Subject: Arm for our CNC loading cells

We supply loading cells to machine tool builders, who sell them with their own lathes and mills. For the next cell we need a floor-standing six-axis arm with a hollow wrist and a double gripper, so that a finished part and a blank change places in one visit to the machine. We expect to take 1,500 a year. It is a mid-priced product: cost matters, but a stopped machine costs our customers more.

The arm must carry 25 kg at the tool face, gripper included, with the centre of mass up to 100 mm in front of that face and 80 mm off its axis. Reach is 1,831 mm from the first axis to the wrist centre. It serves stations over 300° around it, makes a quarter turn at full reach and load in 1 s, and returns to a position within 0.1 mm.

Our part is an aluminium tray of 132 x 97 x 33 mm with 5 mm walls and a pocket 28 mm deep. Its outer sides must stay free. It must not drop if the air fails. Other tools of ours need a 62 mm pilot, eight M4 threads on a 56 mm circle, a 4 mm pin on the same circle and a 50 mm bore.

The cell floor has M24 anchors on a 390 mm square. The foot, with its sockets, may take 550 x 550 mm. Everything together may weigh 340 kg. Our cabinet gives 200 to 230 V three-phase, and the average draw should stay at 1 kW; air is at 6 bar. There is coolant mist and there are chips, so IP54. After a year without power the arm must still know its position. If an axis overruns at full speed, neither castings nor cables may suffer.

Our maker is a machine shop with a sand foundry. Its boring heads stop at 100 mm, and it cuts only spur gears.

## Design

**What the joints have to hold**

The worst load is 25 kg, 100 mm in front of the tool face. With the face 90 mm from the wrist centre and 80 mm of side offset, the wrist sees 25 × 9.81 × √(0.19² + 0.08²) = 51 N·m at J5, the same at J4 when the tool is swung aside, and 20 N·m at J6.

I split the reach into 75 mm from J1 to J2, 840 mm of lower arm, and a forearm 215 mm above J3 and 890 mm long: 75 + 840 + √(215² + 890²) = 1,831 mm. Outstretched, the payload hangs 1.96 m from J2, which is 481 N·m. I estimate the links beyond J2 at 96 kg and about 860 N·m, so J2 must hold some 1,340 N·m continuously. J3 must hold about 490.

| Axis | Needed, N·m | Motor × ratio × efficiency | Rated, N·m |
|---|---|---|---|
| J2 | 1,340 | 11.5 × 145 × 0.87 | 1,450 |
| J3 | 490 | 5.8 × 121 × 0.87 | 600, the reducer's limit |
| J4, J5 | up to 56 with the wrist's own weight | 1.2 × 74 × 0.75 | 67 |
| J6 | 20 | 1.2 × 46.9 × 0.80 | 45 |

J1 carries no weight, only inertia: about 260 kg·m² outstretched, rotor included. Its peak of 2,940 N·m gives 11 rad/s², so 90° at up to 210°/s takes 0.33 + 0.43 = 0.76 s.

**One cheek, and a free middle**

A forked lower arm would hold J2 from both sides. But the J2 motor with its encoder cap reaches 207.5 mm from the centre plane, and the second cheek would have to pass outside that. I use one cheek. The reducer's own main bearings carry it, and the elbow brings the forearm back to the centre plane, 76 mm from the J2 reducer's seat.

A motor on the J1 axis would block the only way up for the cables. It stands 115 mm off centre and drives a hollow cycloidal reducer through 25 and 90 teeth. A fixed 60 mm tube runs through the middle. J2 and J3 have cycloidal reducers with the motors on the joint axes.

For the wrist, motors behind the elbow with nested drive tubes would fill the J4 bore, which I need for cables and hoses. Motors in the head don't fit either: each is 62 mm across and 130 mm long with its cap, and the head is 104 mm across. So the J5 and J6 motors sit side by side in a hump on the forearm and drive forward through long shafts.

J4 to J6 need ratios of 47 to 74. A bevel pair gives perhaps 6 to 1. A hypoid set gives 38 to 1 in one step and leaves the middle open, with a spur pair of 19 and 37 teeth before it. J6 has a 14 to 1 set, then bevels of 32 and 55 teeth round the hollow flange. The shop can't cut these, so hypoids and bevels are bought as pairs and set with shims. Each hypoid pinion runs in two preloaded tapered roller bearings and a needle bearing.

**When an axis overruns**

At J1 a soft steel pin, 30 mm thick, hangs under the turret and meets a lug on the base. Bent through 60° it absorbs about 30³/6 × 400 N/mm² × 1.05 = 1.9 kJ; the arm brings ½ × 260 × 3.67² = 1.75 kJ. At J2 a striker on the lower arm meets a honeycomb block: 42 N/mm² × 62 × 25 mm = 65 kN over 30 mm, 1.95 kJ. J3 has smaller blocks, 38 kN over 20 mm. Pin and blocks are then renewed. All this counts on a dead drive: a motor that still pushes at its peak adds 2,940 × 0.28 = 0.8 kJ at J1, 3,630 × 30 / 162 = 0.7 kJ at J2 and 1,500 × 20 / 135 = 0.2 kJ at J3, which pin and blocks can't take.

The J2 blow lands 15.5 mm above the striker's seat and puts 160 N/mm² into its 40 mm spigot. Turret and lower arm are of ductile iron, which gives before it cracks. An aluminium lower arm would be lighter, but its boss would have to take that blow.

**Castings and other pieces**

All the castings are hollow, and at 1,500 a year sand casting round cores suits them and the foundry. The base is cast iron; elbow, forearm, wrist beam and head are A356 aluminium, because their weight hangs on J2. The castings have mostly 1 to 2.5° of draft and 3 mm of stock on machined faces. The main walls are 14 mm in the base, 8 in the lower arm, 10 in the elbow and 6 in the forearm. The reducers' seats, 200, 190 and 145 mm, are beyond the boring heads, so they are ground or finish-milled to H7 and lie open to the tool.

The motors come in three sizes, with turned aluminium housings and bought stators, rotors and brakes. Spur gears are hobbed and case-hardened. Flat covers are laser-cut sheet, and deep ones are moulded in ABS, with steel sleeves under the screws of all but the small encoder caps, so that the plastic carries no preload.

**Gripping the tray**

The outer sides are taken, so three pin fingers spread inside the pocket. Two bought three-jaw grippers sit back to back on a wedge, each leaning 16° forward. A finger may see 1.8 kN, 61 mm above the root of its 20 mm shank: 140 N/mm², well within tempered 42CrMo4. Its weak point is the 9.4 mm neck at the M12 thread: preload must hold the shoulder shut against 1.8 × 85 = 153 N·m, and that preload and the neck's fatigue have still to be worked out. A holding valve on each gripper shuts the cylinder if pressure goes.

**Cables that twist**

Everything for J3 to J6 runs in one 26 mm harness with plugs at both ends. For J1 it twists 170° over 550 mm, or 309° a metre; the J1 and J2 cables beside it have 475 mm, which makes 358°. All are rated for 360. At J4, 200° is spread over 800 mm by loops behind the elbow. The tool lines run through the J4 bore, then in a 44 mm conduit that slides 245 mm through the forearm's mouth as J5 tilts.

Each motor has an encoder board that sleeps on about 15 µA. Six draw 90 µA; four AA cells in series, at 2,500 mAh, would last three years, and I count on two.

**Putting it together**

The motors are built on the bench. Centre gear and J1 reducer enter the turret from below, followed by base and cable tube. Then come the J2 drive, the lower arm, the elbow, the forearm and the wrist. The wrist motors are plugged in through a hatch, the harness is threaded, and the covers and then the gripper go on. The reducers and the hypoid gears are greased through plugs, and zero marks show each joint's reference.

**Against the brief**

- Payload: met on rated torque at J3 to J6, but not shown at J2. Its 8% in hand rests on estimated link masses, and harness and covers will take a little of that; the links' moment must be summed from the model before release.
- Reach: met, 1,831 mm. Working range: met, 340° for the 300° asked.
- Quarter turn: met by calculation, 0.76 s. A turn that comes from the wrong side runs 1° past the station and back, which adds some 2 × √(0.0175 / 11) = 0.08 s and still leaves it under 0.9 s.
- Repeatability: to be tested, and my least certain point. Play in the J1 spur pair alone is 0.16 / 90 / 36.5 × 1,831 = 0.09 mm at full reach, so the arm's programs approach every station from one side.
- Mass: not shown. The budget is 302 kg of the 340 allowed: arm 250, base plate 42, gripper 10. The pieces must be added up, and the first arm must be weighed.
- Foot: met, 460 x 494 mm over the sockets, within 550 x 550. The plate takes the M24 anchors on 390 mm.
- Tool face: met, with the pilot, threads, pin hole and bore as given.
- Supply: the motors suit 200 V and the valves 6 bar. The 1 kW average is to be tested.
- IP54: to be tested. The J3 motor's vent relies on a foam filter, and the shoulder cover is open underneath. The motors' rear joints and encoder caps need gaskets, which aren't in the model yet.
- A year without power: met by calculation.
- Tray: its outer sides stay free; the grip that its 5 mm walls can take is to be tested.
- Loss of air: to be tested.
- Overrun: missed at J4 to J6, which have no hard stops, so a runaway could twist the cables. Each needs one before release, and J5's must act before this gripper strikes the forearm. J4 turns 400° and J6 540°, so a fixed pin and lug won't do there: each needs a dog that is carried along for part of a turn. How all three take up a blow at full speed in the wrist's thin castings has still to be worked out. The stops of J1 to J3 fall short while a motor still pushes: they need more stroke, or a switch that cuts the drive ahead of them. They are then to be tested, above all the J3 blow, which goes into aluminium lugs whose stress must be worked out first. The J1 and J2 cables miss the need too: J1 meets its stop at 171°, and while the pin bends the turret runs on by some 16°, which twists them 394° a metre. For these 187° they need at least 520 mm of free length instead of 475, and where that fits has still to be worked out before release.
- Cost: not costed.
- Stoppages: not shown; the lives of reducers, hypoid sets and moving cables have to be worked out.

Some compromises remain. The harness loops reach 332 mm from the centre plane on the lower arm's side, and the cell must keep that clear. This gripper leaves J5 only 100° each way of its 140. The J6 motor also turns with J5: both at full speed in the adding direction would need 5,620 + 1,910 rpm from a 6,000 rpm motor, so the controller then holds J6 to 520°/s, which makes 4,060 + 1,910 = 5,970 rpm. The model doesn't yet have the stops at J4 to J6, the longer stroke or the switches for J1 to J3, the motors' gaskets or the extra free length for the J1 and J2 cables.

design.py (build123d, millimetres) builds the pieces and their assembly, and ends with product, the parts list, where each made piece names the folder of its shop programs. Its other words: bodies: what moves as one, the first standing still; joins: how the copies of a body hold; joints: a tree, each at 0 in the pose drawn; loops: pins that close a linkage; couples: gears, screws, belts and cables; cables: drawn only; order: each copy with the way it comes from, and how far; show: about six seconds of the product at work; stands: false if it is held, hung or bolted down; mounted: what a wall, door or bench holds; yearly: how many are made in a year; spec: the ratings, loads, sizes and flows of such a product; drives: what moves each axis; tools: tool points with their payload. Part 1 of 6:

FILE: design.py
"""Six-axis hollow-wrist machine tending arm, 25 kg, 1,831 mm reach, with a double three-jaw gripper."""

import math
from bisect import bisect
from itertools import accumulate
from typing import NamedTuple

from build123d import *


# ---------------------------------------------------------------- Axes and pose
# Each link has its own frame: x forward, y to the motors' side, z up when the lower arm is upright and the forearm level.
J2_X, J2_Z = 75, 425  # shoulder axis, from the J1 axis and the base face
ARM_LENGTH = 840  # J2 to J3
J4_Z = 215  # J3 to the forearm's axis
WRIST_X = 890  # J3 to the wrist centre
FLANGE_X = 90  # wrist centre to the tool face
FLOOR_PLATE = 25.4  # thickness of the base plate
LEAN, RISE, SWING, TWIST = 44, 17, 24, 11
ROLL = 90

BASE = Pos(0, 0, FLOOR_PLATE) * Rot(0, 0, 180)
ARM = BASE * Pos(J2_X, 0, J2_Z) * Rot(0, -LEAN, 0)
ELBOW = ARM * Pos(0, 0, ARM_LENGTH) * Rot(0, LEAN - RISE, 0)
FORE = ELBOW * Pos(0, 0, J4_Z)
HEAD = FORE * Pos(WRIST_X, 0, 0) * Rot(0, 0, SWING)
TOOL = HEAD * Rot(TWIST, 0, 0)

# ---------------------------------------------------------------- Shop standards
PITCH = {3: 0.5, 4: 0.7, 5: 0.8, 6: 1, 8: 1.25, 10: 1.5, 12: 1.75, 16: 2, 20: 2.5}  # ISO 261 coarse
TAP_DRILL = {3: 2.5, 4: 3.3, 5: 4.2, 6: 5, 8: 6.8, 10: 8.5, 12: 10.2, 16: 14, 20: 17.5}
CLEAR = {3: 3.4, 4: 4.5, 5: 5.5, 6: 6.6, 8: 9, 10: 11, 12: 13.5, 16: 18}  # ISO 273
SINK = {3: 6.5, 4: 8, 5: 10, 6: 11, 8: 15, 10: 18, 12: 20}  # counterbores for ISO 4762 heads
CAP_HEAD = {3: (5.5, 2.5), 4: (7, 3), 5: (8.5, 4), 6: (10, 5), 8: (13, 6), 10: (16, 8), 12: (18, 10), 16: (24, 14)}  # head, key
BUTTON_HEAD = {3: (5.7, 1.65, 2), 4: (7.6, 2.2, 2.5), 5: (9.5, 2.75, 3), 6: (10.5, 3.3, 4), 8: (14, 4.4, 5)}  # ISO 7380: head, height, key
END_WASHER = {4: (12, 1), 8: (24, 2)}  # ISO 7093
KEYS = {8: (2, 2, 10, 1.2), 10: (3, 3, 10, 1.8), 12: (4, 4, 10, 2.5), 14: (5, 5, 16, 3), 17: (5, 5, 16, 3), 20: (6, 6, 20, 3.5), 24: (8, 7, 20, 4)}  # DIN 6885 A by shaft: width, height, length, depth in the shaft
BEARINGS = {"608": (8, 22, 7), "6000": (10, 26, 8), "6002": (15, 32, 9), "6003": (17, 35, 10), "6004": (20, 42, 12), "6205": (25, 52, 15), "6813": (65, 85, 10), "6816": (80, 100, 10)}
TAPERS = {"30202": (15, 35, 11.75, 11, 10), "32004": (20, 42, 15, 15, 12)}  # ISO 355: bore, outside, and the widths over all, of the cone and of the cup
STOCK = 3  # machining stock on castings
DRAFT = 2  # degrees, on castings and mouldings
LEAD = 0.5  # lead-in chamfer of seats and pilots
SLIP = 0.04  # a pilot is so much smaller than its bore
TIGHT = 0.01  # a bearing's seat is so much smaller than its outer ring
CASE_SLIP = 0.02  # a reducer's seat is so much larger than its case: the middle of H7. Over 100 it is ground or finish-milled, not bored
DOWEL_PRESS, PIN_PRESS = 0.02, 0.04  # a dowel's tight hole is so much smaller than the dowel; the same for the stop pins
DIAMOND_PLAY, DIAMOND_LAND = 0.05, 0.2  # a diamond pin's head is so much smaller than its shank; width of its lands, in diameters
FLOATING = 0.02  # the seat of a bearing that slides is so much larger than its outer ring
SHIM_T = 0.46  # shims under gears; each is picked from a graded set, to the backlash
MARK_WIDTH, MARK_DEPTH = 1.6, 2  # zero marks: a notch on each side of a joint, in line at 0 degrees; they tell the encoder's turn
COVER_WALL, EAR_WIDTH, EAR_T = 3, 16, 5
SLEEVES, SLEEVE_FLANGE, SLEEVE_PLAY = {4: (6, 9), 5: (7, 11), 6: (8, 13)}, 1, 0.5  # by screw: shank and flange of the steel sleeves that take its preload in the covers
PLUG_THREAD, PLUG_SEAT = 10, 16  # grease plugs, M10 x 1
CORD, CORD_GROOVE = 2, (2.8, 1.5)  # O-rings on fixed joints; width and depth of their grooves

X, Y, Z = Vector(1, 0, 0), Vector(0, 1, 0), Vector(0, 0, 1)
CENTRE = ((0, 0),)


def facing(normal, origin=(0, 0, 0), across=None):
    """A plane that looks along normal; its x is the link's x, or y where it looks along x."""
    return Plane(origin, across or (Y if abs(normal.X) > 0.99 else X), normal)


def polar(radius, angle):
    return radius * math.cos(math.radians(angle)), radius * math.sin(math.radians(angle))


def circle(diameter, count, first=0):
    """Points of a bolt circle."""
    return tuple(polar(diameter / 2, first + 360 * k / count) for k in range(count))


def corners(width, height, x=0, y=0):
    return tuple((x + i * width / 2, y + j * height / 2) for i, j in ((1, 1), (-1, 1), (-1, -1), (1, -1)))


def flipped(points):
    """The same points, seen from the other side."""
    return tuple((x, -y) for x, y in points)


def behind(points):
    """The same points, seen from behind with y kept upright."""
    return tuple((-x, y) for x, y in points)


# ---------------------------------------------------------------- Features
def spun(profile, plane=Plane.XY, mode=Mode.ADD, radius=0):
    """Revolves (radius, height) points about the plane's normal. radius rounds the corners, but for those at the two ends."""
    with BuildSketch(Plane(plane.origin, plane.x_dir, -plane.y_dir)) as half:
        Polygon(*profile, align=None)
        if radius:
            fillet([v for level in half.vertices().group_by(Axis.Y)[1:-1] for v in level], radius)
    revolve(half.sketch, Axis(plane.origin, plane.z_dir), mode=mode)


def rods(diameter, low, high, at=CENTRE, plane=Plane.XY, mode=Mode.ADD):
    add([Solid.make_cylinder(diameter / 2, high - low, Plane(plane.from_local_coords((x, y, low)), plane.x_dir, plane.z_dir)) for x, y in at], mode=mode)


def slab(width, height, low, high, at=(0, 0), radius=0, taper=0, plane=Plane.XY, mode=Mode.ADD):
    """A rectangle, raised from low to high (or sunk, if high is the lesser), narrowing by taper."""
    with BuildSketch(plane.offset(low)) as outline:
        with Locations(at):
            RectangleRounded(width, height, radius) if radius else Rectangle(width, height)
    extrude(outline.sketch, abs(high - low), dir=plane.z_dir * math.copysign(1, high - low), taper=taper, mode=mode)


def cone(diameter, low, high, at=(0, 0), plane=Plane.XY, mode=Mode.ADD):
    """A round boss or pocket with draft: diameter holds at low."""
    tip = diameter / 2 - abs(high - low) * math.tan(math.radians(DRAFT))
    spun([(0, low), (diameter / 2, low), (tip, high), (0, high)], Plane(plane.from_local_coords(at), plane.x_dir, plane.z_dir), mode)


class Turned(NamedTuple):
    """A round piece along z: (diameter, from, to) of each step, outside and inside."""
    outside: tuple
    inside: tuple = ()
    edge: float = LEAD

    def contour(self, steps, side):
        """(radius, z) along the steps, with a chamfer on each corner that stands out; side is 1 outside and -1 inside."""
        points = []
        for k, (d, low, high) in enumerate(steps):
            rise = [side * (d - steps[j][0]) / 2 if 0 <= j < len(steps) else 9 for j in (k - 1, k + 1)]
            a, b = (min(self.edge, 0.6 * r) if r > 0.2 else 0 for r in rise)
            points += [(d / 2 - side * a, low), (d / 2, low + a)] if a else [(d / 2, low)]
            points += [(d / 2, high - b), (d / 2 - side * b, high)] if b else [(d / 2, high)]
        return points

    def profile(self):
        bore = self.contour(self.inside, -1) if self.inside else [(0, self.outside[0][1]), (0, self.outside[-1][2])]
        return self.contour(self.outside, 1) + bore[::-1]


class Bore(NamedTuple):
    """A round seat or spot face, from top down to floor along the plane's normal. cored: what is already open; mouth: height of its lead-in."""
    name: str
    plane: Plane
    d: float
    top: float
    floor: float
    cored: float = 0
    mouth: float = None
    at: tuple = CENTRE

    def solids(self):
        r = self.d / 2
        side = [(r, self.top)] if self.mouth is None else [(r, self.mouth - LEAD), (r + LEAD + 0.2, self.mouth + 0.2), (r, self.mouth + 0.2), (r, self.top + 0.3)]
        half = Face(Wire.make_polygon([(a, 0, b) for a, b in [(0, self.floor), (r, self.floor), *side, (0, side[-1][1])]]))
        return [self.plane.location * Pos(x, y) * Solid.revolve(half, 360, Axis.Z) for x, y in self.at]


class Pocket(NamedTuple):
    """A rectangle with round corners, from top down to floor; with no radius, a face that is skimmed."""
    name: str
    plane: Plane
    width: float
    height: float
    top: float
    floor: float
    radius: float = 0
    at: tuple = CENTRE

    def solids(self):
        rim = Wire.make_rect(self.width, self.height)
        rim = rim.fillet_2d(self.radius, rim.vertices()) if self.radius else rim
        return [self.plane.location * Pos(x, y, self.floor) * Solid.extrude(Face(rim), Z * (self.top - self.floor)) for x, y in self.at]


class Holes(NamedTuple):
    """Holes that start on the plane. kind: drill, ream, tap or flat (a counterbore). top: metal that may stand above the plane."""
    name: str
    plane: Plane
    at: tuple
    kind: str
    d: float
    depth: float
    through: bool = False
    top: float = 0
    pitch: float = 0

    def drilled(self):
        """Diameter and depth of the hole that a tap follows."""
        pitch = self.pitch or PITCH[self.d]
        return self.d - pitch if self.pitch else TAP_DRILL[self.d], self.depth + (0 if self.through else (3 if self.d < 25 else 2) * pitch)

    def solids(self):
        steps = [(self.d, self.depth + 0.3 * self.through)] + ([self.drilled()] if self.kind == "tap" and not self.through else [])
        side = [p for (d, low), high in zip(steps, (-self.top - 0.2, self.depth)) for p in ((d / 2, -high), (d / 2, -low))]
        if self.kind == "ream":  # with a lead-in
            side[:1] = (self.d / 2 + LEAD + 0.2, 0.2), (self.d / 2, -LEAD)
        half = Face(Wire.make_polygon([(a, 0, b) for a, b in [(0, side[0][1]), *side, (0, side[-1][1])]]))
        return [self.plane.location * Pos(x, y) * Solid.revolve(half, 360, Axis.Z) for x, y in self.at]


class Groove(NamedTuple):
    """A recess behind a bore of diameter entry."""
    name: str
    plane: Plane
    d: float
    top: float
    floor: float
    entry: float
    at: tuple = CENTRE

    def solids(self):
        return [self.plane.location * Pos(x, y, self.floor) * Solid.make_cylinder(self.d / 2, self.top - self.floor) for x, y in self.at]


class FaceGroove(NamedTuple):
    """A round groove for an O-ring, sunk from the plane; d is its middle."""
    name: str
    plane: Plane
    d: float
    width: float
    depth: float

    def solids(self):
        inner, outer = (self.d - self.width) / 2, (self.d + self.width) / 2
        half = Face(Wire.make_polygon([(inner, 0, 0.2), (inner, 0, -self.depth), (outer, 0, -self.depth), (outer, 0, 0.2)]))
        return [self.plane.location * Solid.revolve(half, 360, Axis.Z)]


class RingFace(NamedTuple):
    """A flat seat round a boss, from top down to the plane."""
    name: str
    plane: Plane
    d: float
    boss: float
    top: float
    at: tuple = CENTRE

    def solids(self):
        half = Face(Wire.make_polygon([(self.boss / 2, 0, self.top), (self.boss / 2, 0, 0), (self.d / 2, 0, 0), (self.d / 2, 0, self.top)]))
        return [self.plane.location * Pos(x, y) * Solid.revolve(half, 360, Axis.Z) for x, y in self.at]


class Keyway(NamedTuple):
    """A slot with round ends along the plane's x, sunk from the plane."""
    name: str
    plane: Plane
    length: float
    width: float
    depth: float

    def solids(self):
        with BuildPart() as slot:
            with BuildSketch(self.plane.offset(-self.depth)):
                SlotOverall(self.length, self.width)
            extrude(amount=self.depth + 0.2)
        return slot.solids()


class Mark(NamedTuple):
    """A zero mark, sunk from the plane; it points away from the plane's origin at angle."""
    name: str
    plane: Plane
    angle: float
    start: float
    end: float
    depth: float = MARK_DEPTH

    @property
    def at(self):
        return polar(self.start, self.angle), polar(self.end, self.angle)

    def solids(self):
        middle = self.plane.location * Rot(0, 0, self.angle) * Pos((self.start + self.end) / 2, 0)
        return Keyway(self.name, Plane(middle), self.end - self.start + MARK_WIDTH, MARK_WIDTH, self.depth).solids()


class DeepSeat(NamedTuple):
    """A seat far down a clearance hole, whose point is its lead-in; mouth and floor are depths under the plane."""
    name: str
    plane: Plane
    at: tuple
    clear: float
    d: float
    mouth: float
    floor: float

    def solids(self):
        r, lead = self.d / 2, (self.clear - self.d) / 2
        side = [(0, 0.2), (r + lead, 0.2), (r + lead, 0.6 * lead - self.mouth), (r, -self.mouth), (r, -self.floor), (0, -self.floor)]
        half = Face(Wire.make_polygon([(a, 0, b) for a, b in side]))
        return [self.plane.location * Pos(x, y) * Solid.revolve(half, 360, Axis.Z) for x, y in self.at]


def machine(cuts):
    """Takes the machined features off the piece that is being built."""
    for cut in cuts:
        add(cut.solids(), mode=Mode.SUBTRACT)


def plug_ports(plane, at, depth, top, through=True):
    return [Holes("grease port seats", plane, at, "flat", PLUG_SEAT, 0, top=top), Holes("grease ports", plane, at, "tap", PLUG_THREAD, depth, through, pitch=1)]


def dowel_holes(plane, at, d, depth, tight=True):
    """A dowel stands depth deep in them, clear of the reamer's run-out."""
    return Holes("dowels", plane, at, "ream", d - DOWEL_PRESS if tight else d + DOWEL_PRESS, depth + (0.5 if tight else 2))


# ---------------------------------------------------------------- Sculpted bodies
def section(x, y0, y1, z0, z1, n, mid, slope):
    """The outline across X at x: y0 to y1 wide at height mid, z0 to z1 high. n: 2 an ellipse, 6 nearly square, (above, below). Both halves lean in from mid by slope."""
    y, half, edges = (y0 + y1) / 2, (y1 - y0) / 2, []
    for high, power in zip((z1 - mid, z0 - mid), n if isinstance(n, tuple) else (n, n)):
        lean = min(slope * abs(high), 0.6 * half)
        turns = [k * math.pi / 400 for k in range(401)]
        rise = [abs(math.sin(t)) ** (2 / power) if 0 < k < 400 else 0 for k, t in enumerate(turns)]
        fine = [Vector(x, y + (half - lean * r) * math.copysign(abs(math.cos(t)) ** (2 / power), math.cos(t)), mid + high * r) for t, r in zip(turns, rise)]
        run = [0, *accumulate((b - a).length for a, b in zip(fine, fine[1:]))]
        spots = [(bisect(run, s := run[-1] * k / 12) - 1, s) for k in range(1, 12)]
        points = [fine[0], *(fine[i] + (fine[i + 1] - fine[i]) * ((s - run[i]) / (run[i + 1] - run[i])) for i, s in spots), fine[-1]]
        ways = [Vector(0, -lean, way * high).normalized() * (run[-1] / 12) for way in (1, -1)]
        edges.append(Edge.make_spline(points, ways, parameters=list(range(13)), scale=False))
    return Wire(edges)


def rounded(row, depth, how):
    """Rows that close an end over depth: a "dome", or a barrel about "z" which narrows at its tip, for draft."""
    x, y0, y1, z0, z1, n, mid = row
    y, out = (y0 + y1) / 2, []
    for f in (0.12, 0.2, 0.3, 0.4, 0.5, 0.6, 0.7, 0.8, 0.87, 0.93, 0.97, 0.99, 1):
        fz = f if how == "dome" else 1 - (1 - f) ** 4 * 1.3
        out.append((x + depth * (1 - math.sqrt(1 - f * f)), y + (y0 - y) * f, y + (y1 - y) * f, mid + (z0 - mid) * fz, mid + (z1 - mid) * fz, n, mid))
    return out


def even(rows):
    """Rows at even steps, on curves that pass through the given ones and never overshoot them."""
    flat = [(*r[:5], *(r[5] if isinstance(r[5], tuple) else (r[5], r[5])), r[6]) for r in rows]
    steps = [math.hypot(b[0] - a[0], max(abs(v - u) for u, v in zip(a[1:5], b[1:5]))) for a, b in zip(flat, flat[1:])]
    rates = [[(v - u) / h for u, v in zip(a, b)] for a, b, h in zip(flat, flat[1:], steps)]
    slopes = [rates[0], *([2 * p * q / (p + q) if p * q > 0 else 0 for p, q in zip(a, b)] for a, b in zip(rates, rates[1:])), rates[-1]]
    out, count = [], min(max(round(sum(steps) / 15), 20), 40)
    for i in range(count):
        s, k = i * sum(steps) / (count - 1), 0
        while k < len(steps) - 1 and s > steps[k]:
            s, k = s - steps[k], k + 1
        t, h = s / steps[k], steps[k]
        r = [(1 + 2 * t) * (1 - t) ** 2 * a + t * (1 - t) ** 2 * h * p + t * t * (3 - 2 * t) * b + t * t * (t - 1) * h * q for a, b, p, q in zip(flat[k], flat[k + 1], slopes[k], slopes[k + 1])]
        out.append((*r[:5], (r[5], r[6]), r[7]))
    return out


def body(rows, wall=0.0, start=None, end=None, draft=1.5, at=Plane.XY):
    """A smooth solid along the x of at, through rows (x, y0, y1, z0, z1, n, mid). start, end: (depth, how) closes that end. With wall: the room inside it."""
    if wall:
        beside = [(rows[max(k - 1, 0)], rows[min(k + 1, len(rows) - 1)]) for k in range(len(rows))]
        rows = [(r[0], *(r[i] + wall * math.hypot(1, (b[i] - a[i]) / (b[0] - a[0])) * (1 if i % 2 else -1) for i in range(1, 5)), *r[5:]) for r, (a, b) in zip(rows, beside)]
    for way, how in ((1, start), (-1, end)):
        first, *rest = rows[::way]
        first = (first[0] + way * (wall if how else -bool(wall)), *first[1:])
        rows = ((rounded(first, way * (how[0] - wall), how[1]) if how else [first]) + rest)[::way]
    rows = even(rows)
    beside = [(rows[max(k - 1, 0)], rows[min(k + 1, len(rows) - 1)]) for k in range(len(rows))]
    steep = [min(math.hypot(1, max(abs(b[1] - a[1]), abs(b[2] - a[2])) / (b[0] - a[0])), 4) for a, b in beside]
    return Solid.make_loft([at * section(*r, math.tan(math.radians(draft)) * s) for r, s in zip(rows, steep)])


def faceted(facets, radius, wall=0):
    """A block on z = 0 that is bounded by flat facets (point, outward normal), with rounded edges. With wall: the room inside it."""
    with BuildPart() as block:
        slab(1200, 1200, -1 if wall else 0, 400)
        for point, normal in facets:
            split(bisect_by=Plane(origin=point, z_dir=normal).offset(-wall), keep=Keep.BOTTOM)
        fillet([e for e in block.edges() if e.center().Z > 0.01], radius - wall)
    return block.part


# ---------------------------------------------------------------- Servo motors: the mounting face is z = 0, the shaft points to -z
class Socket(NamedTuple):
    """A motor's keyed power socket. Its earth contact is bonded to its shell, whose thread bites into the bare housing."""
    size: str
    amps: int
    thread: int
    pitch: float
    body: float
    height: float  # with its plug in
    tail: float  # diameter and reach of the plug's cable outlet
    reach: float
    sunk: float  # its seat, under the housing's surface
    stub: float  # length of its thread, inside which its terminals lie


class Motor(NamedTuple):
    name: str
    frame: float  # across the square flange and the round body
    corner: float  # diameter over the flange's corners
    flange: float
    spigot: float
    pcd: float
    screw: int
    stator: float
    stack: float
    winding: float  # end windings, beyond the stack
    air_gap: float  # diameter
    core: float  # rotor's bore
    nose: float
    nose_length: float
    end_screw: int
    seal: float  # outside diameter; its bore is the front bearing's
    front: str
    rear: str
    brake: float
    brake_length: float
    brake_bore: float
    brake_pcd: float
    brake_screw: int
    tie: int
    tie_length: int
    socket: Socket
    torque: float  # N m, rated
    amps: float
    rpm: int
    holding: float  # N m, the brake's

    @property
    def yoke(self):  # the stator's iron behind its slots
        return round(self.air_gap / 13, 1)

    @property
    def tooth(self):
        return round(self.air_gap / 7.5, 1)

    @property
    def room(self):  # where the front bearing ends and the windings' room begins
        return BEARING_Z + BEARINGS[self.front][2]

    @property
    def stack_z(self):
        return self.room + WINDING_GAP + self.winding

    @property
    def joint(self):  # between housing and brake housing
        return self.stack_z + self.stack + self.winding + WINDING_GAP + REAR_PILOT

    @property
    def brake_z(self):
        return self.joint - REAR_PILOT + self.brake_screw + 0.5

    @property
    def wall_z(self):  # the brake bears on this wall, and the rear bearing sits in it
        return self.brake_z + self.brake_length

    @property
    def rear_z(self):  # the rear bearing floats, clear of the brake
        return self.wall_z + BEARING_RELIEF

    @property
    def spring_z(self):  # a wave spring behind it preloads both bearings
        return self.rear_z + BEARINGS[self.rear][2]

    @property
    def length(self):
        return self.spring_z + WAVE_SPRINGS[self.rear][3] + REAR_WALL

    @property
    def ties(self):
        return circle((self.frame + self.stator) / 2, 4, 45)

    @property
    def mounts(self):
        return circle(self.pcd, 4, 45)


FLANGE_LIP = 0.3  # the square stands so far beyond the body
SPIGOT_LENGTH, BEARING_Z, SHOULDER_Z, REAR_WALL, REAR_PILOT, MOTOR_SEAL = 3, 9, -5, 8.5, 3, 7
WINDING_GAP, BEARING_RELIEF = 2, 0.5  # air between the end windings and any metal; in front of the rear bearing's outer ring
STATOR_SLOTS, TOOTH_TIP, SLOT_LINER = 12, 1.5, 0.1
WAVE_SPRINGS = {"608": (21.6, 17.8, 0.3, 1.2, 2.1, 30), "6002": (31.6, 26.4, 0.4, 1.6, 3, 50), "6004": (41.6, 35, 0.5, 2, 4, 75), "6816": (99, 90, 0.8, 2, 6, 150)}  # by bearing: outside, inside, sheet, fitted height, free height, N
LARGE = Motor("Large motor", 150, 198, 14, 95, 175, 10, 128, 70, 11, 80, 34, 20, 26, 8, 40, "6205", "6004", 120, 42, 24, 106, 6, 5, 80, Socket("size 22", 60, 25, 1.5, 34, 26, 20, 36, 3.5, 6), 11.5, 20, 5500, 32)  # J1, J2
MEDIUM = Motor("Medium motor", 105, 136, 10, 70, 120, 6, 88, 72, 10, 58, 24, 14, 24, 6, 30, "6003", "6002", 80, 32, 17, 70, 4, 4, 65, Socket("M23", 30, 20, 1.5, 26, 19, 14, 30, 2.5, 5), 5.8, 10.5, 5500, 10)  # J3
SMALL = Motor("Small motor", 62, 80, 7, 40, 70, 4, 48, 40, 5, 29, 14, 8, 17, 4, 26, "6000", "608", 42, 24, 10, 35, 3, 3, 50, Socket("M12", 8, 12, 1, 15, 14, 11, 18, 1.2, 4), 1.2, 2.8, 6000, 1.6)  # J4, J5, J6
SOCKET_Z = 18  # the power leaves along +y, behind the housings' joint
SOCKET_NOSE = (1.5, 6.5)  # a small motor's plug is screwed on this nose
BOARD_D, BOARD_T, BOARD_SCREWS, BOARD_SPACER = 40, 1.6, circle(31, 2), (6, 3.2, 2)
# The sensor hangs under the board and faces the magnet, which an aluminium holder keeps 4 off the steel shaft.
MAGNET_D, MAGNET_T, MAGNET_GAP, SENSOR_T = 6, 3, 1.5, 1.2
HOLDER, HOLDER_STEM = (8, 7), (4, 5)
MAGNET_Z = BOARD_SPACER[2] - SENSOR_T - MAGNET_GAP  # its face, from the motor's back
CAP_D, CAP_HEIGHT, CAP_WALL, CAP_SCREWS, CAP_PORT = 46, 14, 2, circle(54, 2), 10
CAP_PORT_Z, CAP_NOSE, ENCODER_CABLE = 6.5, 27, 5


# ---------------------------------------------------------------- Cycloidal reducers: the case bears on z = 0, the output is at -z
class Reducer(NamedTuple):
    name: str
    od: float
    flange: float
    spigot: float
    back: float  # spigot's length
    deep: float  # how far the cycloid stage reaches into the spigot
    out: float  # to the output face
    output: float  # output's pilot
    case_holes: tuple
    case_screw: int
    out_holes: tuple
    out_screw: int
    bore: float
    cranks: float  # circle of the three crankshafts
    pins: int
    ratio: float
    rated: int  # N m
    grams: tuple  # case, carrier, crankshaft, disc, main bearing

    @property
    def sun(self):  # pitch diameter, by ratio = 1 + pins x planet / sun
        return round(self.cranks / (1 + (self.ratio - 1) / self.pins), 1)

    @property
    def plate(self):  # from where to where the carrier's back plate reaches; the hollow one holds the centre gear's lower bearing
        return self.deep - 2, self.deep - 2 + MAIN_BEARING + 4 * (self is J1_REDUCER)

    @property
    def planets(self):
        return self.plate[1] + 2, self.plate[1] + 2 + PLANET_WIDTH

    @property
    def case_pin(self):  # a diamond pin between two screws clocks the case, and another the output
        return (tuple(Vector(self.case_holes[0]).rotate(Axis.Z, -180 / len(self.case_holes)))[:2],)

    @property
    def out_pin(self):
        return ((math.hypot(*self.out_holes[0]), 0),)


J1_MOTOR_ANGLE = 133  # from straight ahead
J1_REDUCER = Reducer("J1 reducer", 250, 28, 200, 22, 0, 50, 170, circle(226, 10, J1_MOTOR_ANGLE + 18), 10, circle(135, 9, 20), 12, 66, 114, 60, 36.5, 1176, (7000, 6500, 130, 950, 270))  # hollow
J2_REDUCER = Reducer("J2 reducer", 240, 28, 190, 33, 26, 48, 160, circle(215, 12, 15), 10, circle(120, 9, 20), 12, 38, 88, 40, 145, 1600, (6500, 5300, 220, 2600, 250))
J3_REDUCER = Reducer("J3 reducer", 190, 22, 145, 28, 12, 40, 120, circle(168, 12, 15), 8, circle(88, 9, 20), 10, 28, 72, 40, 121, 600, (3400, 2700, 130, 730, 190))
MAIN_BEARING, PLANET_WIDTH, CASE_SEAL_Z = 8, 7, 8
INPUT_TEETH, INPUT_FLOOR = PLANET_WIDTH + 4, 3.5  # an input gear carries its teeth ahead of the motor's nose, on the floor of its hub
REDUCER_DOWEL = (8, 20, 10)  # diameter, length, and depth in the casting


def input_length(m):
    return INPUT_TEETH + INPUT_FLOOR + m.nose_length + 0.5


def motor_seat(r, m):
    """How far the motor's face stands from the reducer's seat."""
    return r.planets[0] - 2 + input_length(m) - SHOULDER_Z


# ---------------------------------------------------------------- Spur gears
class Gear(NamedTuple):
    module: float
    teeth: int
    width: float  # the teeth stand on z = 0
    hub: float
    length: float
    bore: float
    recess: tuple = None  # diameter and depth of the room for the end screw
    keyed: bool = True

    @property
    def radius(self):
        return self.module * self.teeth / 2

    def blank(self, grinding=0):
        inside = ((self.recess[0], 0, self.recess[1]),) if self.recess else ()
        return Turned(((2 * (self.radius + self.module), 0, self.width), (self.hub, self.width, self.length)), (*inside, (self.bore - grinding, self.recess[1] if self.recess else 0, self.length)), 0.3)


BACKLASH = 0.04  # of the module, off each gear; through the last stages that is 0.2 arcmin at J1, 0.4 at J4 and J5 and 0.6 at J6
CENTRE_WHEEL = Gear(2, 90, 18, 86, 19, 79.93, keyed=False)  # shrunk on the reducer's centre gear
J1_PINION = Gear(2, 25, 20, 36, 36, LARGE.nose, (27, 9.5))
WHEEL = Gear(1, 37, 10, 20, 18, 12)  # J4, J5 and J6 share this pair
PINION = Gear(1, 19, 10, 14, 17.5, SMALL.nose)
J1_CENTRES, SPUR_CENTRES = CENTRE_WHEEL.radius + J1_PINION.radius, WHEEL.radius + PINION.radius

# A hypoid pinion's seat, measured in from the face of its gear chamber
# Its thrust, at J5 2.9 kN rated and 7.2 at the peak, goes into a matched pair of tapered roller bearings, face to face (C 18.5 and C0 14.6 kN each).
# A lock nut clamps the spur wheel and both cones on the shaft's shoulder; a threaded ring clamps the cups on a spacer, which sets their preload.
WHEEL_DEPTH, CHAMBER_DEPTH, THRUST = 5, 16, TAPERS["30202"]
CONES_DEPTH = WHEEL_DEPTH + WHEEL.length, WHEEL_DEPTH + WHEEL.length + 2 * THRUST[3]
THRUST_DEPTH = CONES_DEPTH[0] + THRUST[3] - THRUST[2]
THRUST_FLOOR = THRUST_DEPTH + 2 * THRUST[2]
CUP_SPACER, CAGE_ROOM = (THRUST[1] - 0.1, 32, 2 * (THRUST[2] - THRUST[4])), (29, 2)
PINION_NUT = (22, 4, 1)  # KM 1, DIN 981: outside, height, pitch
LOCK_THREAD, LOCK_PITCH, LOCK_T, LOCK_KEY, LOCK_EDGE = 36, 1.5, 5.5, 25, 0.8
NEEDLE_D, NEEDLE_OD, NEEDLE_LENGTH, NEEDLE_SEAT = 18, 24, 12, 23.95  # HK1812, pressed in
NEEDLE_FLOOR, TUNNEL, PINION_WAY = {"J4": 60, "J5": 117, "J6": 117}, 25, 20  # its shoulder; the clearance holes before and behind it
SHIM = (21, 15.05, 0.5)  # DIN 988; its thickness sets the pinion in its ring gear
# The sets have 3 and 114, 2 and 76, and 4 and 56 teeth, of module 1 to 1.1; the teeth of both gears stand HYPOID_TOOTH over the pitch surface.
HYPOID_PITCH, HYPOID_TOOTH = 15, 1.25
HYPOID_HEAD = HYPOID_PITCH + 2 * HYPOID_TOOTH  # over the pinion's teeth, which pass through the needle bearing
HYPOID_NECK = HYPOID_PITCH - 2 * HYPOID_TOOTH  # behind the head, where the cutter runs out
HYPOID_FACE = HYPOID_HEAD / 2 + 0.25  # from the pinion's axis to the roots of the ring's teeth
HYPOID_RATIO = {"J4": 38, "J5": 38, "J6": 14}
HYPOID_STEPS = {"J4": (62, 66, 84), "J5": (118, 121, 135), "J6": (118, 140.5, 155.5)}  # depths at which the journal, the neck and the head end
PLATE_T = 7.94  # motor plates


# ---------------------------------------------------------------- Harness, clamps and stops
class Plug(NamedTuple):
    """A keyed plug that latches in its port; its nose is PLUG_RIM smaller all round."""
    name: str
    size: tuple
    tail: float  # diameter of its cores' bundle
    place: tuple  # of that bundle in the harness
    sold_as: str

    @property
    def nose(self):
        return tuple(side - 2 * PLUG_RIM for side in self.size)


# The harness ends in a power plug, a signal plug and an air hose. They pass its holes one behind the other, and slit grommets then close these.
HARNESS_D, HARNESS_HOLE, HARNESS_BEND, HOSE_D, HOSE_PLACE = 26, 40, 80, 8, (5.5, 6.5)
POWER_PLUG = Plug("Harness plug", (22, 32), 14, (-6, 0), "24 poles at 4.2 mm pitch, 600 V 30 A peak")  # twelve phases, earth and eight brake cores
SIGNAL_PLUG = Plug("Signal plug", (14, 26), 10, (6, -5), "32 poles at 2.5 mm pitch, 50 V 1 A")  # twenty encoder cores, and eleven for valves and sensors
PLUG_LENGTH, PLUG_NOSE, PLUG_RIM = 24, 8, 1.5
LATCH, BARB = (5, 1.2, 12), (0.5, 5)  # width, thickness and root of its tongue; height and depth of the barb


class Clamp(NamedTuple):
    """A split block that two screws close on its cables; they run along its y."""
    name: str
    size: tuple
    screw: int
    spacing: float
    holes: tuple  # diameter, x and height

    @property
    def screws(self):
        return (self.spacing / 2, 0), (-self.spacing / 2, 0)


class Stop(NamedTuple):
    """A round striker on the lower arm meets one of two crush buffers, 1 degree beyond each limit. Their backs lie against a cast lug, which takes the blow."""
    name: str
    limits: tuple
    radius: float
    angle: float  # the striker's, with the joint at 0
    striker: float
    length: float
    width: float
    stroke: float

    @property
    def screws(self):
        return tuple((-BUFFER_SCREW_X, side * (self.width / 2 - 9)) for side in (1, -1))

    @property
    def force(self):  # kN
        return round(CRUSH * self.width * BUFFER_T / 1000)

    def seats(self, face):
        """A plane under the back of each buffer, with its x along the blow; face lies on the joint's axis."""
        planes = []
        for limit in self.limits:
            at, turn = self.angle - limit - math.copysign(1, limit), -math.copysign(90 + math.degrees(self.stroke / 2 / self.radius), limit)
            planes.append(Plane(face.location * Rot(0, 0, at) * Pos(self.radius, 0) * Rot(0, 0, turn) * Pos(self.striker / 2 + self.length, 0)))
        return planes

    def cuts(self, face):
        length, cuts = self.length + 10, []
        for seat in self.seats(face):
            cuts += [Pocket("buffer's seat", seat, length, self.width + 2, BUFFER_T + 1, 0, radius=5, at=((-length / 2, 0),)), Holes("buffer's screws", seat, self.screws, "tap", 4, 11.5)]
        return cuts


# A buffer is a block of aluminium honeycomb between a steel foot and a steel face. It folds at an even CRUSH MPa, and is then renewed.
BUFFER_T, BUFFER_SCREW_X, BUFFER_SINK, CRUSH = 25, 8, 5, 42

# ---------------------------------------------------------------- Base
PLATE_SIDE, ANCHORS, ANCHOR_HOLE = 460, corners(390, 390), 32  # for M24 floor anchors
FOOT_SIDE, FOOT_T, BASE_BOLTS = 343, 28, corners(300, 300)
BASE_DOWELS, BASE_DOWEL = ((0, 158), (0, -158)), (12, 30, 16)  # diameter, length, and depth in the plate
BASE_D, BASE_WALL, DECK_Z, DECK_T, BASE_PILOT = 290, 14, 125, 20, 15
BOX_X, BOX_WIDTH, BOX_HEIGHT = -235, 250, 122  # connector box
PANEL = facing(-X, (BOX_X, 0, 64), -Y)
PANEL_SIZE, PANEL_T, PANEL_WINDOW = (236, 104), 4.76, (196, 68)
PANEL_SCREWS = (*corners(220, 88), (32, 44), (32, -44))
SOCKETS, SOCKET_CUTOUT, SOCKET_SCREWS = ((4, 0), (-38, 0)), (28, 60), 72  # motor power and brakes; encoders and signals
SOCKET_PORT, SOCKET_CABLES = (0, -12), 16  # on their backs: the harness's plug, and the height of the cables of J1 and J2
AIR_INLET, EARTH_SCREW, BATTERY_AT = (-78, -18), (-88, 20), (62, 0)
AIR_THREAD, AIR_PITCH = 16.662, 1.337  # G 3/8
BATTERY_SIZE, BATTERY_SCREWS, LID_SCREWS = (68, 74, 20), corners(44, 62)[::2], ((0, 31), (0, -31))
BATTERY_LEAD, BATTERY_HOLE = 3, 8
TUBE_D = 60
TUBE = Turned(((88, DECK_Z - DECK_T - 7, DECK_Z - DECK_T), (TUBE_D - SLIP, DECK_Z - DECK_T, 240)), ((53, DECK_Z - DECK_T - 7, 240),), 1)
TUBE_SCREWS, TUBE_GROOVE = circle(75, 4, 45), (56.9, 108, 110.65)  # root diameter, from, to: for an O-ring 56 x 2
DECK_RING, HUB_RING = 74, 66  # bores of the O-rings under the reducers' outputs
# The J1 stop is a soft steel pin under the turret, which meets a lug on the base. From full speed it bends through 60 degrees at about 45 kN, takes up 1.9 kJ, and is then renewed.
J1_RANGE, J1_STOP_RADIUS, J1_PIN = (-170, 170), 180, (30, 100, 52)  # diameter, length, and depth in the turret
BASE_LUG, BASE_LUG_TOP, TURRET_LUG, TURRET_LUG_T = (102, 28), DECK_Z + BASE_PILOT, 74, 58
# Old grease leaves the J1 reducer by its bore, a ring round the cable tube and a way drilled through the deck to a notch in its edge.
OUTLET, OUTLET_RING, OUTLET_WAY, OUTLET_NOTCH = facing(Y, (8, 112, DECK_Z - 8)), (68, 10), 9, 30
DRAINS, DRAIN = ((-195, BOX_WIDTH / 2 - 6), (-195, 6 - BOX_WIDTH / 2)), (10, 34, 3)  # slots across the foot, at the connector box
# All five cables are clamped in the base and again on the turret. Between, they twist freely: the harness over 550, the others over 475 or more, at most 360 degrees a metre.
HARNESS_IN_TUBE, HARNESS_LOW = (6, 11.5), 42  # its place in the cable tube, and its height in the base
IN_TUBE = ((12, -19, 3), (12, -14, -13), (5, -13, 18), (5, -7, 22.5))  # diameter, x, y: power of J1 and J2, encoders of J1 and J2
BASE_CLAMP_SEAT = facing(-Z, (-135, 7, 100), Y)
BASE_CLAMP = Clamp("Base clamp", (76, 16, 76), 6, 62, ((HARNESS_D, 4.5, 58), (12, -4, 32), (12, -19, 32), (5, 11, 10), (5, 19, 10)))
FIXTURE_HOLES, FIXTURE_HOLE, FIXTURE_PLUG = circle(206, 4, 45), 9, (10, 8)  # the casting is screwed down by these while its foot is milled; they are then plugged
FOOT_HOLES = ((152, 105), (152, -105), (-105, 152), (-105, -152))  # M10, for the lifting eyes

# ---------------------------------------------------------------- Turret
TURRET_Z = DECK_Z + J1_REDUCER.out  # its underside
RING_D, RING_T, DOME_D, TURRET_DECK, GEAR_ROOF = 264, 25, 208, 241, 220
TUBE_SEAL = (TUBE_D, 80, 8)
TUBE_SEAL_Z = TURRET_DECK - 2  # its shoulder, which keeps it 1 clear of the centre gear
WALL_OUT, WALL_IN = -76, -42  # y of the shoulder wall's faces
J1_MOTOR_AT = polar(J1_CENTRES, J1_MOTOR_ANGLE)
J1_MOTOR = facing(Z, (*J1_MOTOR_AT, TURRET_DECK), Vector(*polar(1, J1_MOTOR_ANGLE)))
J2_SEAT = facing(Y, (J2_X, WALL_OUT, J2_Z))
J2_MOTOR_Y, J2_BOSS, PLANET_ROOM, PLANET_ROOM_Y = WALL_OUT + motor_seat(J2_REDUCER, LARGE), (160, 200), 163, -30
J2_MOTOR, SHOULDER_SEAT = facing(Y, (J2_X, J2_MOTOR_Y, J2_Z)), facing(Y, (J2_X, WALL_IN, J2_Z))
J2_FACE = facing(-Y, (J2_X, WALL_OUT, J2_Z))
J1_SEAT = (LARGE.frame + 6, 20)  # the J1 motor's square seat, and the radius of its corners
# The wall is braced by a gusset under the J2 motor, a web to the J1 motor's boss, and the J2 stop's lug, which reaches down to the ring.
# It tilts by 0.7 mrad under 3,000 N m; J1's peak torque puts under 40 MPa into its root, and 75 into the J2 seat
GUSSET_X, GUSSET_T, GUSSET_FOOT, GUSSET_HEAD, ROOT_FILLET = 96, 32, (64, TURRET_DECK - 2), (J2_MOTOR_Y, 314), 8  # foot and head: y, z
WEB_X = (-132, -70)
J2_CABLE_HOLE, J2_CABLE_HOLE_D = (21, 269), 46  # x, z: under the sector that the lower arm never sweeps; the harness turns freely in it
HARNESS_CREST, HARNESS_WAY = 274, -80  # height and direction of its bend out of the cable tube
BOOT_D, BOOT_HEIGHT, BOOT_T, BOOT_SCREWS = 76, 10, 4, circle(116, 2, 20)  # it closes the cable tube
TURRET_CLAMP_SEAT = facing(Y, (-74, WALL_IN + 3, 450))
TURRET_CLAMP = Clamp("Turret clamp", (76, 16, 20), 5, 64, ((12, -19, 10), (12, -4, 10), (5, 11, 10), (5, 19, 10)))
# The harness's clamp stands on a plate that is screwed under an ear of the ring
OUTRIGGER_X, OUTRIGGER_Y, OUTRIGGER_WIDTH, OUTRIGGER_EAR = 37, (-128, -240), 56, (-156, 15)  # ear: y of its end, and thickness
OUTRIGGER_SCREWS, HARNESS_CLAMP_Y = ((OUTRIGGER_X - 15, -144), (OUTRIGGER_X + 15, -144)), -224
HARNESS_CLAMP = Clamp("Harness clamp", (54, 26, 36), 6, 39, ((HARNESS_D, 0, 18),))
EYE_AT = (32, -59, 543)
# The shoulder cover's rows run along y from the wall: (y, x0, x1, z0, z1, n, mid), about the J2 axis.
SHOULDER_ROWS = [(0, -254, 120, -160, 117, (2.6, 4), 0), (120, -250, 108, -156, 113, (2.55, 3.8), 0), (284, -243, 90, -149, 107, (2.45, 3.5), 0)]
SHOULDER_CROWN, CROWN_EDGE = 420, 8  # radius of its end, and of the crease round that
SHOULDER_EARS = ((-263, -30), (-249, -112), (129, -40), (115, -112))  # x, z
SHOULDER_NOTCH = (-236, 48, 215, -95)  # x from and to, y to, z below which it is open
# With 25 kg outstretched at full speed, J2 brings 1.9 kJ, its rotor and its fall included; a buffer takes 65 kN over 30.
J2_RANGE = (-100, 160)
J2_STOP = Stop("J2 buffer", J2_RANGE, 162, 97, 50, 57, 62, 30)
STOP_PIN_HEAD, STOP_PIN_SPIGOT = 26, (40, 30)  # its striker, which is pressed into the lower arm

# ---------------------------------------------------------------- Lower arm: rows (z, x0, x1, y0, y1, n, parting)
ARM_PARTING, ARM_WALL = -140, 8
ARM_ROWS = [(z, x0, x1, y0, y1, 6, ARM_PARTING) for z, x0, x1, y0, y1 in (
    (-128, -129, 129, -176, -109), (60, -140, 112, -176, -109), (130, -156, 80, -175, -108), (195, -171, 55, -174, -107), (275, -186, 30, -172, -106),
    (365, -196, 12, -170, -104), (470, -197, 2, -169, -102), (590, -186, 6, -168, -100), (690, -167, 26, -168, -99), (770, -139, 58, -168, -98), (935, -104, 88, -168, -98))]
ARM_FORM = dict(start=(128, "z"), end=(95, "z"), draft=2.5)
ARM_GATE_Z = -126  # the flat where the gate is milled off


class Hub(NamedTuple):
    """An end of the lower arm: a boss for the reducer's output on the inside, a capped opening for its screws on the outside."""
    z: float
    reducer: Reducer
    seat: float  # y of the reducer's case
    face: float  # y of the boss
    boss: float
    floor: float  # y under the screws' heads
    opening: float
    rim: float  # y of the cap's seat
    cap: float  # its diameter
    crown: float  # its height


J3_SEAT_Y = -70
J2_HUB = Hub(0, J2_REDUCER, WALL_OUT, -108, 232, -142, 160, -178, 204, 32)
J3_HUB = Hub(ARM_LENGTH, J3_REDUCER, J3_SEAT_Y, -96, 156, -126, 116, -170, 152, 14)
HARNESS_Y, HUB_TUNNEL = -154, (44, 34, 104)  # where the harness runs in the J2 hub; width, height and reach of its tunnel
ARM_OUTLET, OUTLET_WALL = facing(-Y, (-92, -186, 760)), 6  # the harness leaves here for its loop to the elbow
OUTLET_BLISTER, OUTLET_BLISTER_AT = (60, 86), (0, -13)  # room for its bend
HUB_WAY = 120  # the direction in which it leaves the J2 hub
HUB_PORT = polar(4, HUB_WAY)  # where its bend passes the cap
CLIP_SEAT, CLIP_PAD = facing(-Y, (-92, -128, 360)), (44, 56)  # the harness is held midway, so that it twists over its whole length
CLIP_PAD_AT, CLIP_SCREW, ARM_EARTH = (8, -16), (22, 0), (22, -22)
ARM_WINDOWS, ARM_WINDOW = ((-90, 335), (-92, 555)), (80, 130)  # x, z; the core's supports
ARM_COVER_AT, ARM_COVER, ARM_COVER_Y, ARM_COVER_T = (-92, 445), (124, 410), -173, 1.9
ARM_COVER_SCREWS = (*corners(88, 384), (-52, 0), (52, 0))
HUB_RECESS, HUB_PLUGS = 50, ((0, 10), (0, -10))  # grease outlets in the middle of each hub
ARM_TAPS, ARM_TAPS_Y = ((-164, 290), (-170, 340), (-172, 490), (-165, 550)), -108  # x, z of the threads for the user's cable clips
BEAD_WIDTH, BEAD_HEIGHT, BEAD_ROWS = 20, 2, slice(2, -1)  # the raised front edge
# Its striker is a lug that is cast on the arm. J3 brings 0.7 kJ; a buffer takes 38 kN over 20, before the arm reaches the harness
J3_RANGE, J3_LUG_Y = (-90, 180), -72
J3_STOP, J3_STOP_FACE = Stop("J3 buffer", J3_RANGE, 135, 260, 38, 44, 36, 20), facing(-Y, (0, -68, 0))
J3_WEB_X, J3_WEB_T = (-62, 40), 10  # behind that lug a web ties both walls to the front edge; the harness passes beside it

# ---------------------------------------------------------------- Elbow
BARREL_D, BARREL_Y, J3_MOTOR_Y, ELBOW_WALL = 218, (-92, 52), J3_SEAT_Y + motor_seat(J3_REDUCER, MEDIUM), 10
J3_WALL_Y, J3_DISH = -19, (96, -24)  # the wall behind the J3 reducer; diameter and floor of its dish, under the motor's boss
BARREL_OPENING, J3_COVER_SCREWS = 140, circle(178, 3, 5)
J3_SEAT, J3_MOTOR = facing(Y, (0, J3_SEAT_Y, 0)), facing(Y, (0, J3_MOTOR_Y, 0))
J3_COVER_ROWS = [(0, -79, 79, -79, 79, 2.2, 0), (80, -76, 76, -76, 76, 2.25, 0), (172, -72, 72, -72, 72, 2.3, 0)]
J3_COVER_CROWN = 140
J3_VENT, J3_VENT_HEIGHT = (20, 110), 10  # from and to, in degrees: a slot along the cover's rim, which a filter closes
NECK_ANGLE, NECK_FACE = 42, 111  # the neck's front is a tangent to the barrel
NECK = Plane((0, 0, 0), (math.cos(math.radians(NECK_ANGLE)), 0, math.sin(math.radians(NECK_ANGLE))), Y)
NECK_ROWS = [(-10, -96, 98, -82, 38, 3.2, 0), (60, -88, 104, -80, 42, 3.2, 0), (120, -66, 106, -78, 54, 3.2, 0), (175, -36, 106, -78, 72, 3.2, 0), (285, -30, 102, -76, 80, 3.2, 0)]
NECK_END = (45, "dome")
REAR_X, COLLAR_X, COLLAR_LIP = 125, 281, 2
# The J4 housing's rows run along x: (x, -z1, -z0, y0, y1, n, parting), about the J4 axis.
HOUSING = Plane((0, 0, J4_Z), X, Y)
HOUSING_ROWS = [(REAR_X - STOCK, -112, 92, -88, 88, 3.2, 0), (195, -116, 98, -92, 92, 2.8, 0), (245, -104, 96, -92, 92, 2.3, 0), (COLLAR_X + COLLAR_LIP + STOCK, -91, 91, -90, 90, 2, 0)]
REAR_WINDOW, REAR_WINDOW_Z = (104, 84), J4_Z - 12
CHAMBER_D, CHAMBER_X, CHAMBER_WALL = 138, 209, 15  # J4 gear chamber
SIDE_Y = 98  # seat of the J4 motor cover
SIDE_PAD = ((126, 282), (232, 278), (276, 222), (276, 124), (214, 43), (150, 43), (126, 74))  # x, z
SIDE = facing(Y, (0, SIDE_Y, 0))  # its y is the elbow's -z
SIDE_BOSS, SIDE_BOSS_AT = 88, (207, 6.5 - J4_Z)  # under the J4 gear case
J4_COVER_SCREWS = ((150, -272), (268, -130), (186, -51))
J4_SLANT, J4_PINION_X, J4_OFFSET = 33, 226, 24  # the J4 motor slants down
J4_WAY = Vector(0, *polar(1, -J4_SLANT))
J4_DRIVE = Plane(Vector(J4_PINION_X, 0, J4_Z) + X.cross(J4_WAY) * J4_OFFSET, -X, J4_WAY)  # on the hypoid pinion's axis; its x points back
CASE_Z, CASE_TOP, CASE_PILOT = 86, 130, (40, 68)  # the case carries all bearings of the pinion; diameter and end of its pilot
CASE_SIZE, CASE_AT, CASE_RADIUS = (84, 92), (19, 0), 10
CASE_SCREWS, CASE_DOWELS = corners(62, 78, *CASE_AT), corners(0, 78, *CASE_AT)[::2]
JUNCTION = Plane(NECK.from_local_coords((140, NECK_FACE, -4)), NECK.x_dir, NECK.y_dir)  # its y is the elbow's -y
JUNCTION_SIZE, JUNCTION_WINDOW, JUNCTION_COVER, JUNCTION_HEIGHT = (210, 96), (150, 60), (176, 88), 32
JUNCTION_SCREWS = corners(192, 60)
JUNCTION_PORTS, JUNCTION_CABLES = ((-30, 10), (14, -22)), (8, 5)  # J4 power and encoder
# The harness ends in a connector block that hangs in the window by its flange, where it is plugged before the cover goes on
BLOCK_SIZE, BLOCK_X, BLOCK_FLANGE = (28, 54, 48), -36, (22, 80, 4)
BLOCK_SCREWS, BLOCK_PORTS = ((BLOCK_X, 35), (BLOCK_X, -35)), (-13, 12)  # ports: y of the power and signal plugs
BLOCK_SOCKETS = tuple(13 * k - 19.5 for k in range(4))  # y of those for J3, J6, J5 and the valves
HARNESS_INLET = (48, -28)  # x and z at the junction
GLAND_FLANGE, GLAND_T, GLAND_SCREWS = (72, 48), 6, ((28, 0), (-28, 0))
BRACKET_T, BRACKET_HEIGHT, BRACKET_SCREWS = 2, 30, ((19, 11), (51, 11))  # it carries the J4 motor's power cable over the junction cover
ELBOW_GLAND = facing(-Y, JUNCTION.from_local_coords((HARNESS_INLET[0], 68, HARNESS_INLET[1])), NECK.x_dir)
REAR = facing(-X, (REAR_X, 0, J4_Z + 17), -Y)
REAR_SEAT, REAR_SEAT_Y = (200, 196), 12
RED_SIZE, RED_LENGTH, RED_SCREWS = (140, 160), 214, (*corners(156, 70), (0, 88))
VALVE_AT, VALVE_SCREWS = (0, 44), ((-38, 44), (38, 44))
TOP_PAD, TOP_PAD_AT = (56, 28), (200, 320)  # length and height of the flat on top of the J4 housing; x, z
# A clamp on each side of J4 holds the cables of J5 and J6, so that they twist between the two
CLAMP_HOLES = ((8, 12, 7), (5, 24, 7), (3, 0, 3.4))  # power, encoder and earth: diameter, distance from the middle, height
J4_CLAMP = Clamp("Cable clamp", (80, 14, 14), 4, 68, (*CLAMP_HOLES, *((d, -aside, up) for d, aside, up in CLAMP_HOLES if aside)))

CLAMP_SIZE, CLAMP_SCREWS = J4_CLAMP.size, J4_CLAMP.screws
ELBOW_CLAMP = facing(-X, (170, 0, 170))
# Between the clamps each cable makes a loop under the valve cover, so that it has slack and twists over 800 or more. It is laid untwisted with J4 at 0
J4_LOOP_X = (-25, -25, 150)  # the loop's three corners
J4_LOOPS = (  # power, encoder and earth: the height at which it turns back, then y and z at each corner
    (208, (57, 210), (13, 166), (12, 197)), (197, (58, 200), (30, 168), (19, 238)), (193, (-10, 207), (2, 184), (-21, 220)))

# ---------------------------------------------------------------- J4 bearing and spindle
class Slewing(NamedTuple):
    """A crossed roller bearing with bolted rings; it stands on z = 0, the counterbores and its lip seal are at the top."""
    name: str
    bore: float
    od: float
    width: float
    pitch: float
    inner_holes: tuple
    outer_holes: tuple
    inner_screw: int
    outer_screw: int
    grams: int
    kind: str
    seal: tuple
    dowel: tuple = ()  # in the inner ring


J4_BEARING = Slewing("J4 bearing", 80, 165, 22, 124, circle(97, 10, 18), circle(148, 10, 18), 5, 5, 2600, "inner ring tapped", (118, 130, 5), circle(97, 1))
J5_BEARING = Slewing("J5 bearing", 55, 120, 15, 85, circle(65, 8, 22.5), circle(105, 8), 5, 5, 1000, "inner ring with plain holes", (80, 90, 4), circle(65, 1, 180))
J6_BEARING = Slewing("J6 bearing", 58, 104, 12, 81, circle(71, 8), circle(94, 8, 22.5), 4, 4, 500, "outer ring with a pilot", (78, 84, 3))
J6_PILOT, SMALL_DOWEL = 3, (5, 16, 8)  # length of that pilot; diameter, length, and depth of the dowels in their tight holes
SEAL_SUNK = 0.5
FORE_X = COLLAR_X + J4_BEARING.width  # the forearm's rear face
J4_GEAR_X, J4_GEAR_T, J4_GEAR_D = J4_PINION_X + HYPOID_FACE, 13, (106, 134)
SPINDLE_X = J4_GEAR_X + J4_GEAR_T + SHIM_T
SPINDLE = Turned(((70, 195, SPINDLE_X - 6), (76 - SLIP, SPINDLE_X - 6, SPINDLE_X), (112, SPINDLE_X, COLLAR_X), (J4_BEARING.bore - SLIP, COLLAR_X, FORE_X + 6)), ((57, 195, FORE_X + 6),), 1)
J4_GEAR_SCREWS, J4_GEAR_SINK, SPINDLE_CLAMP = circle(92, 10), 7, 22  # clamp: metal under the heads of its screws into the bearing

# ---------------------------------------------------------------- Forearm: rows (x, y0, y1, z0, z1, n, parting)
FORE_END, FORE_WALL, FORE_FLANGE = 715, 6, 14
FORE_ROWS = [(FORE_X - STOCK, -76, 76, -76, 76, (2, 2), 0), (335, -77, 77, -77, 84, (2.2, 2), 0), (395, -78, 78, -78, 123, (3.6, 2), 0), (560, -78, 78, -77, 121, (4.4, 2), 0), (FORE_END + STOCK, -78, 78, -75, 118, (5, 2), 0)]
MOUTH = ((FORE_END + STOCK, 8), (675, 7), (652, -18), (636, -80))  # x, z of the scoop round the conduit
GUARD_X, GUARD_T, GUARD_D, GUARD_SCREWS, SHELF_Z = 628, 1.9, 136, ((41, -30), (-41, -30)), 26  # the plate that closes the mouth
GUARD_RIM, GASKET = (116, 20, 3), (6, 4)  # the cast rim behind it: bore, top, and gap to the plate; width and free thickness of the foam in that gap
CONDUIT_D, CONDUIT_Z, PASSAGE = 44, -10, 57
CONDUIT_COLLAR, COLLAR_ROOM = (53, 7), (54, 11)  # the conduit's front end swivels in the gripper carrier
# The conduit slides in a flared guide on the guard, until a second collar, on its rear end, meets the guide
GUIDE_BORE, GUIDE_MOUTH, GUIDE_SPIGOT, GUIDE_FLANGE, GUIDE_SCREWS = CONDUIT_D + 1, 55, (52, 18), (70, 8), circle(62, 3, 30)
CONDUIT_SLIDE = 245  # what J5 draws at the end of its range
CONDUIT_X = GUARD_X - GUIDE_SPIGOT[1] - CONDUIT_SLIDE - CONDUIT_COLLAR[1]
# The J6 shaft lies 3 above the J5 shaft, so that its pinion's head slides in and out over the J5 ring's teeth
SHAFT_Y, J5_SHAFT_Z, J6_SHAFT_Z, WRIST_MOTOR_Y = 20, 89, 92, 33
MOTOR_DROP = math.sqrt(SPUR_CENTRES ** 2 - (WRIST_MOTOR_Y - SHAFT_Y) ** 2)
WRIST_MOTOR_Z = (J5_SHAFT_Z + J6_SHAFT_Z) / 2 - MOTOR_DROP
WRIST_SCREWS, WRIST_DOWELS = ((49, 106), (-49, 106), (63, 20), (-63, 20)), ((37, 25), (-37, 25))  # y, z
WRIST_DOWEL = (5, 20, 6)
FORE_TAPS = ((565, 82), (440, 74))  # x, z of the threads for the user's equipment
# The wrist motors go in without their cables, and are plugged through this hatch
HATCH = facing(Z, (576, 0, 119))
HATCH_OPENING, HATCH_COVER, HATCH_T, HATCH_SCREWS = (128, 84), (160, 98), 1.9, corners(146, 56)
BRIDGE = facing(Z, (524, 0, 92), Y)  # under the hatch: it carries the cable clamp and the forearm's earth terminal
BRIDGE_SIZE, BRIDGE_AT, BRIDGE_EARTH = (82, 50), (0, -15), (0, -33)

# ---------------------------------------------------------------- Wrist beam and head
BEAM_X = FORE_END + PLATE_T
BEAM_UNDERSIDE, BEAM_TOP, BEAM_NOSE, BEAM_PARTING, BEAM_FLANGE = 55, 110, 66, 72, 17
BEAM_ROWS = [(BEAM_X - STOCK, -76, 76, -30, 118, (3.6, 6), BEAM_PARTING), (780, -72, 72, -10, 115, (3.4, 6), BEAM_PARTING), (840, -68, 68, 10, 112, (3.4, 6), BEAM_PARTING), (WRIST_X, -65, 65, 15, 111, (3.4, 6), BEAM_PARTING)]
CHEEK = ((FORE_END, 8), (742, 8), (760, 32), (800, BEAM_UNDERSIDE - STOCK))  # x, z of its lower edge
J5_CHAMBER, J5_ROOF, J5_CAP = 96, 102, 75
BEAM_POCKET, BEAM_POCKET_X = (62, 106), 791  # cored out from below
J5_GEAR_Z = BEAM_UNDERSIDE + J5_BEARING.width
J5_GEAR_D, J6_GEAR_D, J6_GEAR_TOP = (76, 94), (46, 66), 106
J5_SCREWS_Z = J5_GEAR_Z + 4
HEAD_D, HEAD_X, HEAD_WALL, HEAD_CHAMBER = J6_BEARING.od, (8, 62), 9, 86
HEAD_HUB, HEAD_TOP, HEAD_BORE, HEAD_FLOOR, HEAD_BOTTOM = 78, 52, 54, 33.3, 27
J6_MARK = 12  # the angle of its zero marks, between the screws
HEAD_PLUG = facing(-Z, (40, 0, 1 - HEAD_D / 2))  # the wrist's grease outlet
# The cross shaft runs in two tapered roller bearings, back to back. Its end screw clamps the cones on a spacer, which sets their preload
TAPER, CONES_Z, CROSS_SHIM = TAPERS["32004"], (60.5, 63.5), (28, 20.05, 0.5)  # the cones' inner faces; DIN 988, under each gear
CARTRIDGE = Turned(((HEAD_BORE - SLIP, 45, HEAD_TOP), (HEAD_HUB, HEAD_TOP, BEAM_UNDERSIDE), (J5_BEARING.bore - SLIP, BEAM_UNDERSIDE, 76)), ((TAPER[1] - TIGHT, 45, CONES_Z[0]), (37, *CONES_Z), (TAPER[1] - TIGHT, CONES_Z[1], 76)))
CROSS_SPACER, SPLINE, CROSS_SCREW = 26, (20, 1, 18), 8  # DIN 5480: diameter, module, teeth
BEVEL_MODULE, BEVEL_TEETH, BEVEL_FACE, BEVEL_HUB = 1.5, (32, 55), 8, 80
BEVEL_BACKLASH = 0.015  # off each gear: lapped and shimmed, the pair has 2.5 arcmin at the flange
FLANGE_BACK, FLANGE_SEAL = HEAD_X[1] + J6_BEARING.width, (55, 63, 5)
# Tool face: bore 50, pilot 62, eight M4 on 56 and a 4 mm pin hole
FLANGE = Turned(((FLANGE_SEAL[0], HEAD_X[0], 20), (J6_BEARING.bore - SLIP, 20, FLANGE_BACK), (78, FLANGE_BACK, FLANGE_BACK + 1), (84, FLANGE_BACK + 1, FLANGE_X - 4), (62 - SLIP, FLANGE_X - 4, FLANGE_X)), ((50, HEAD_X[0], FLANGE_X),))
TOOL_SCREWS, TOOL_PIN, TOOL_DOWEL = circle(56, 8, 22.5), ((0, 28),), (4, 10, 5)

# ---------------------------------------------------------------- Double gripper
CARRIER_X = FLANGE_X + 20
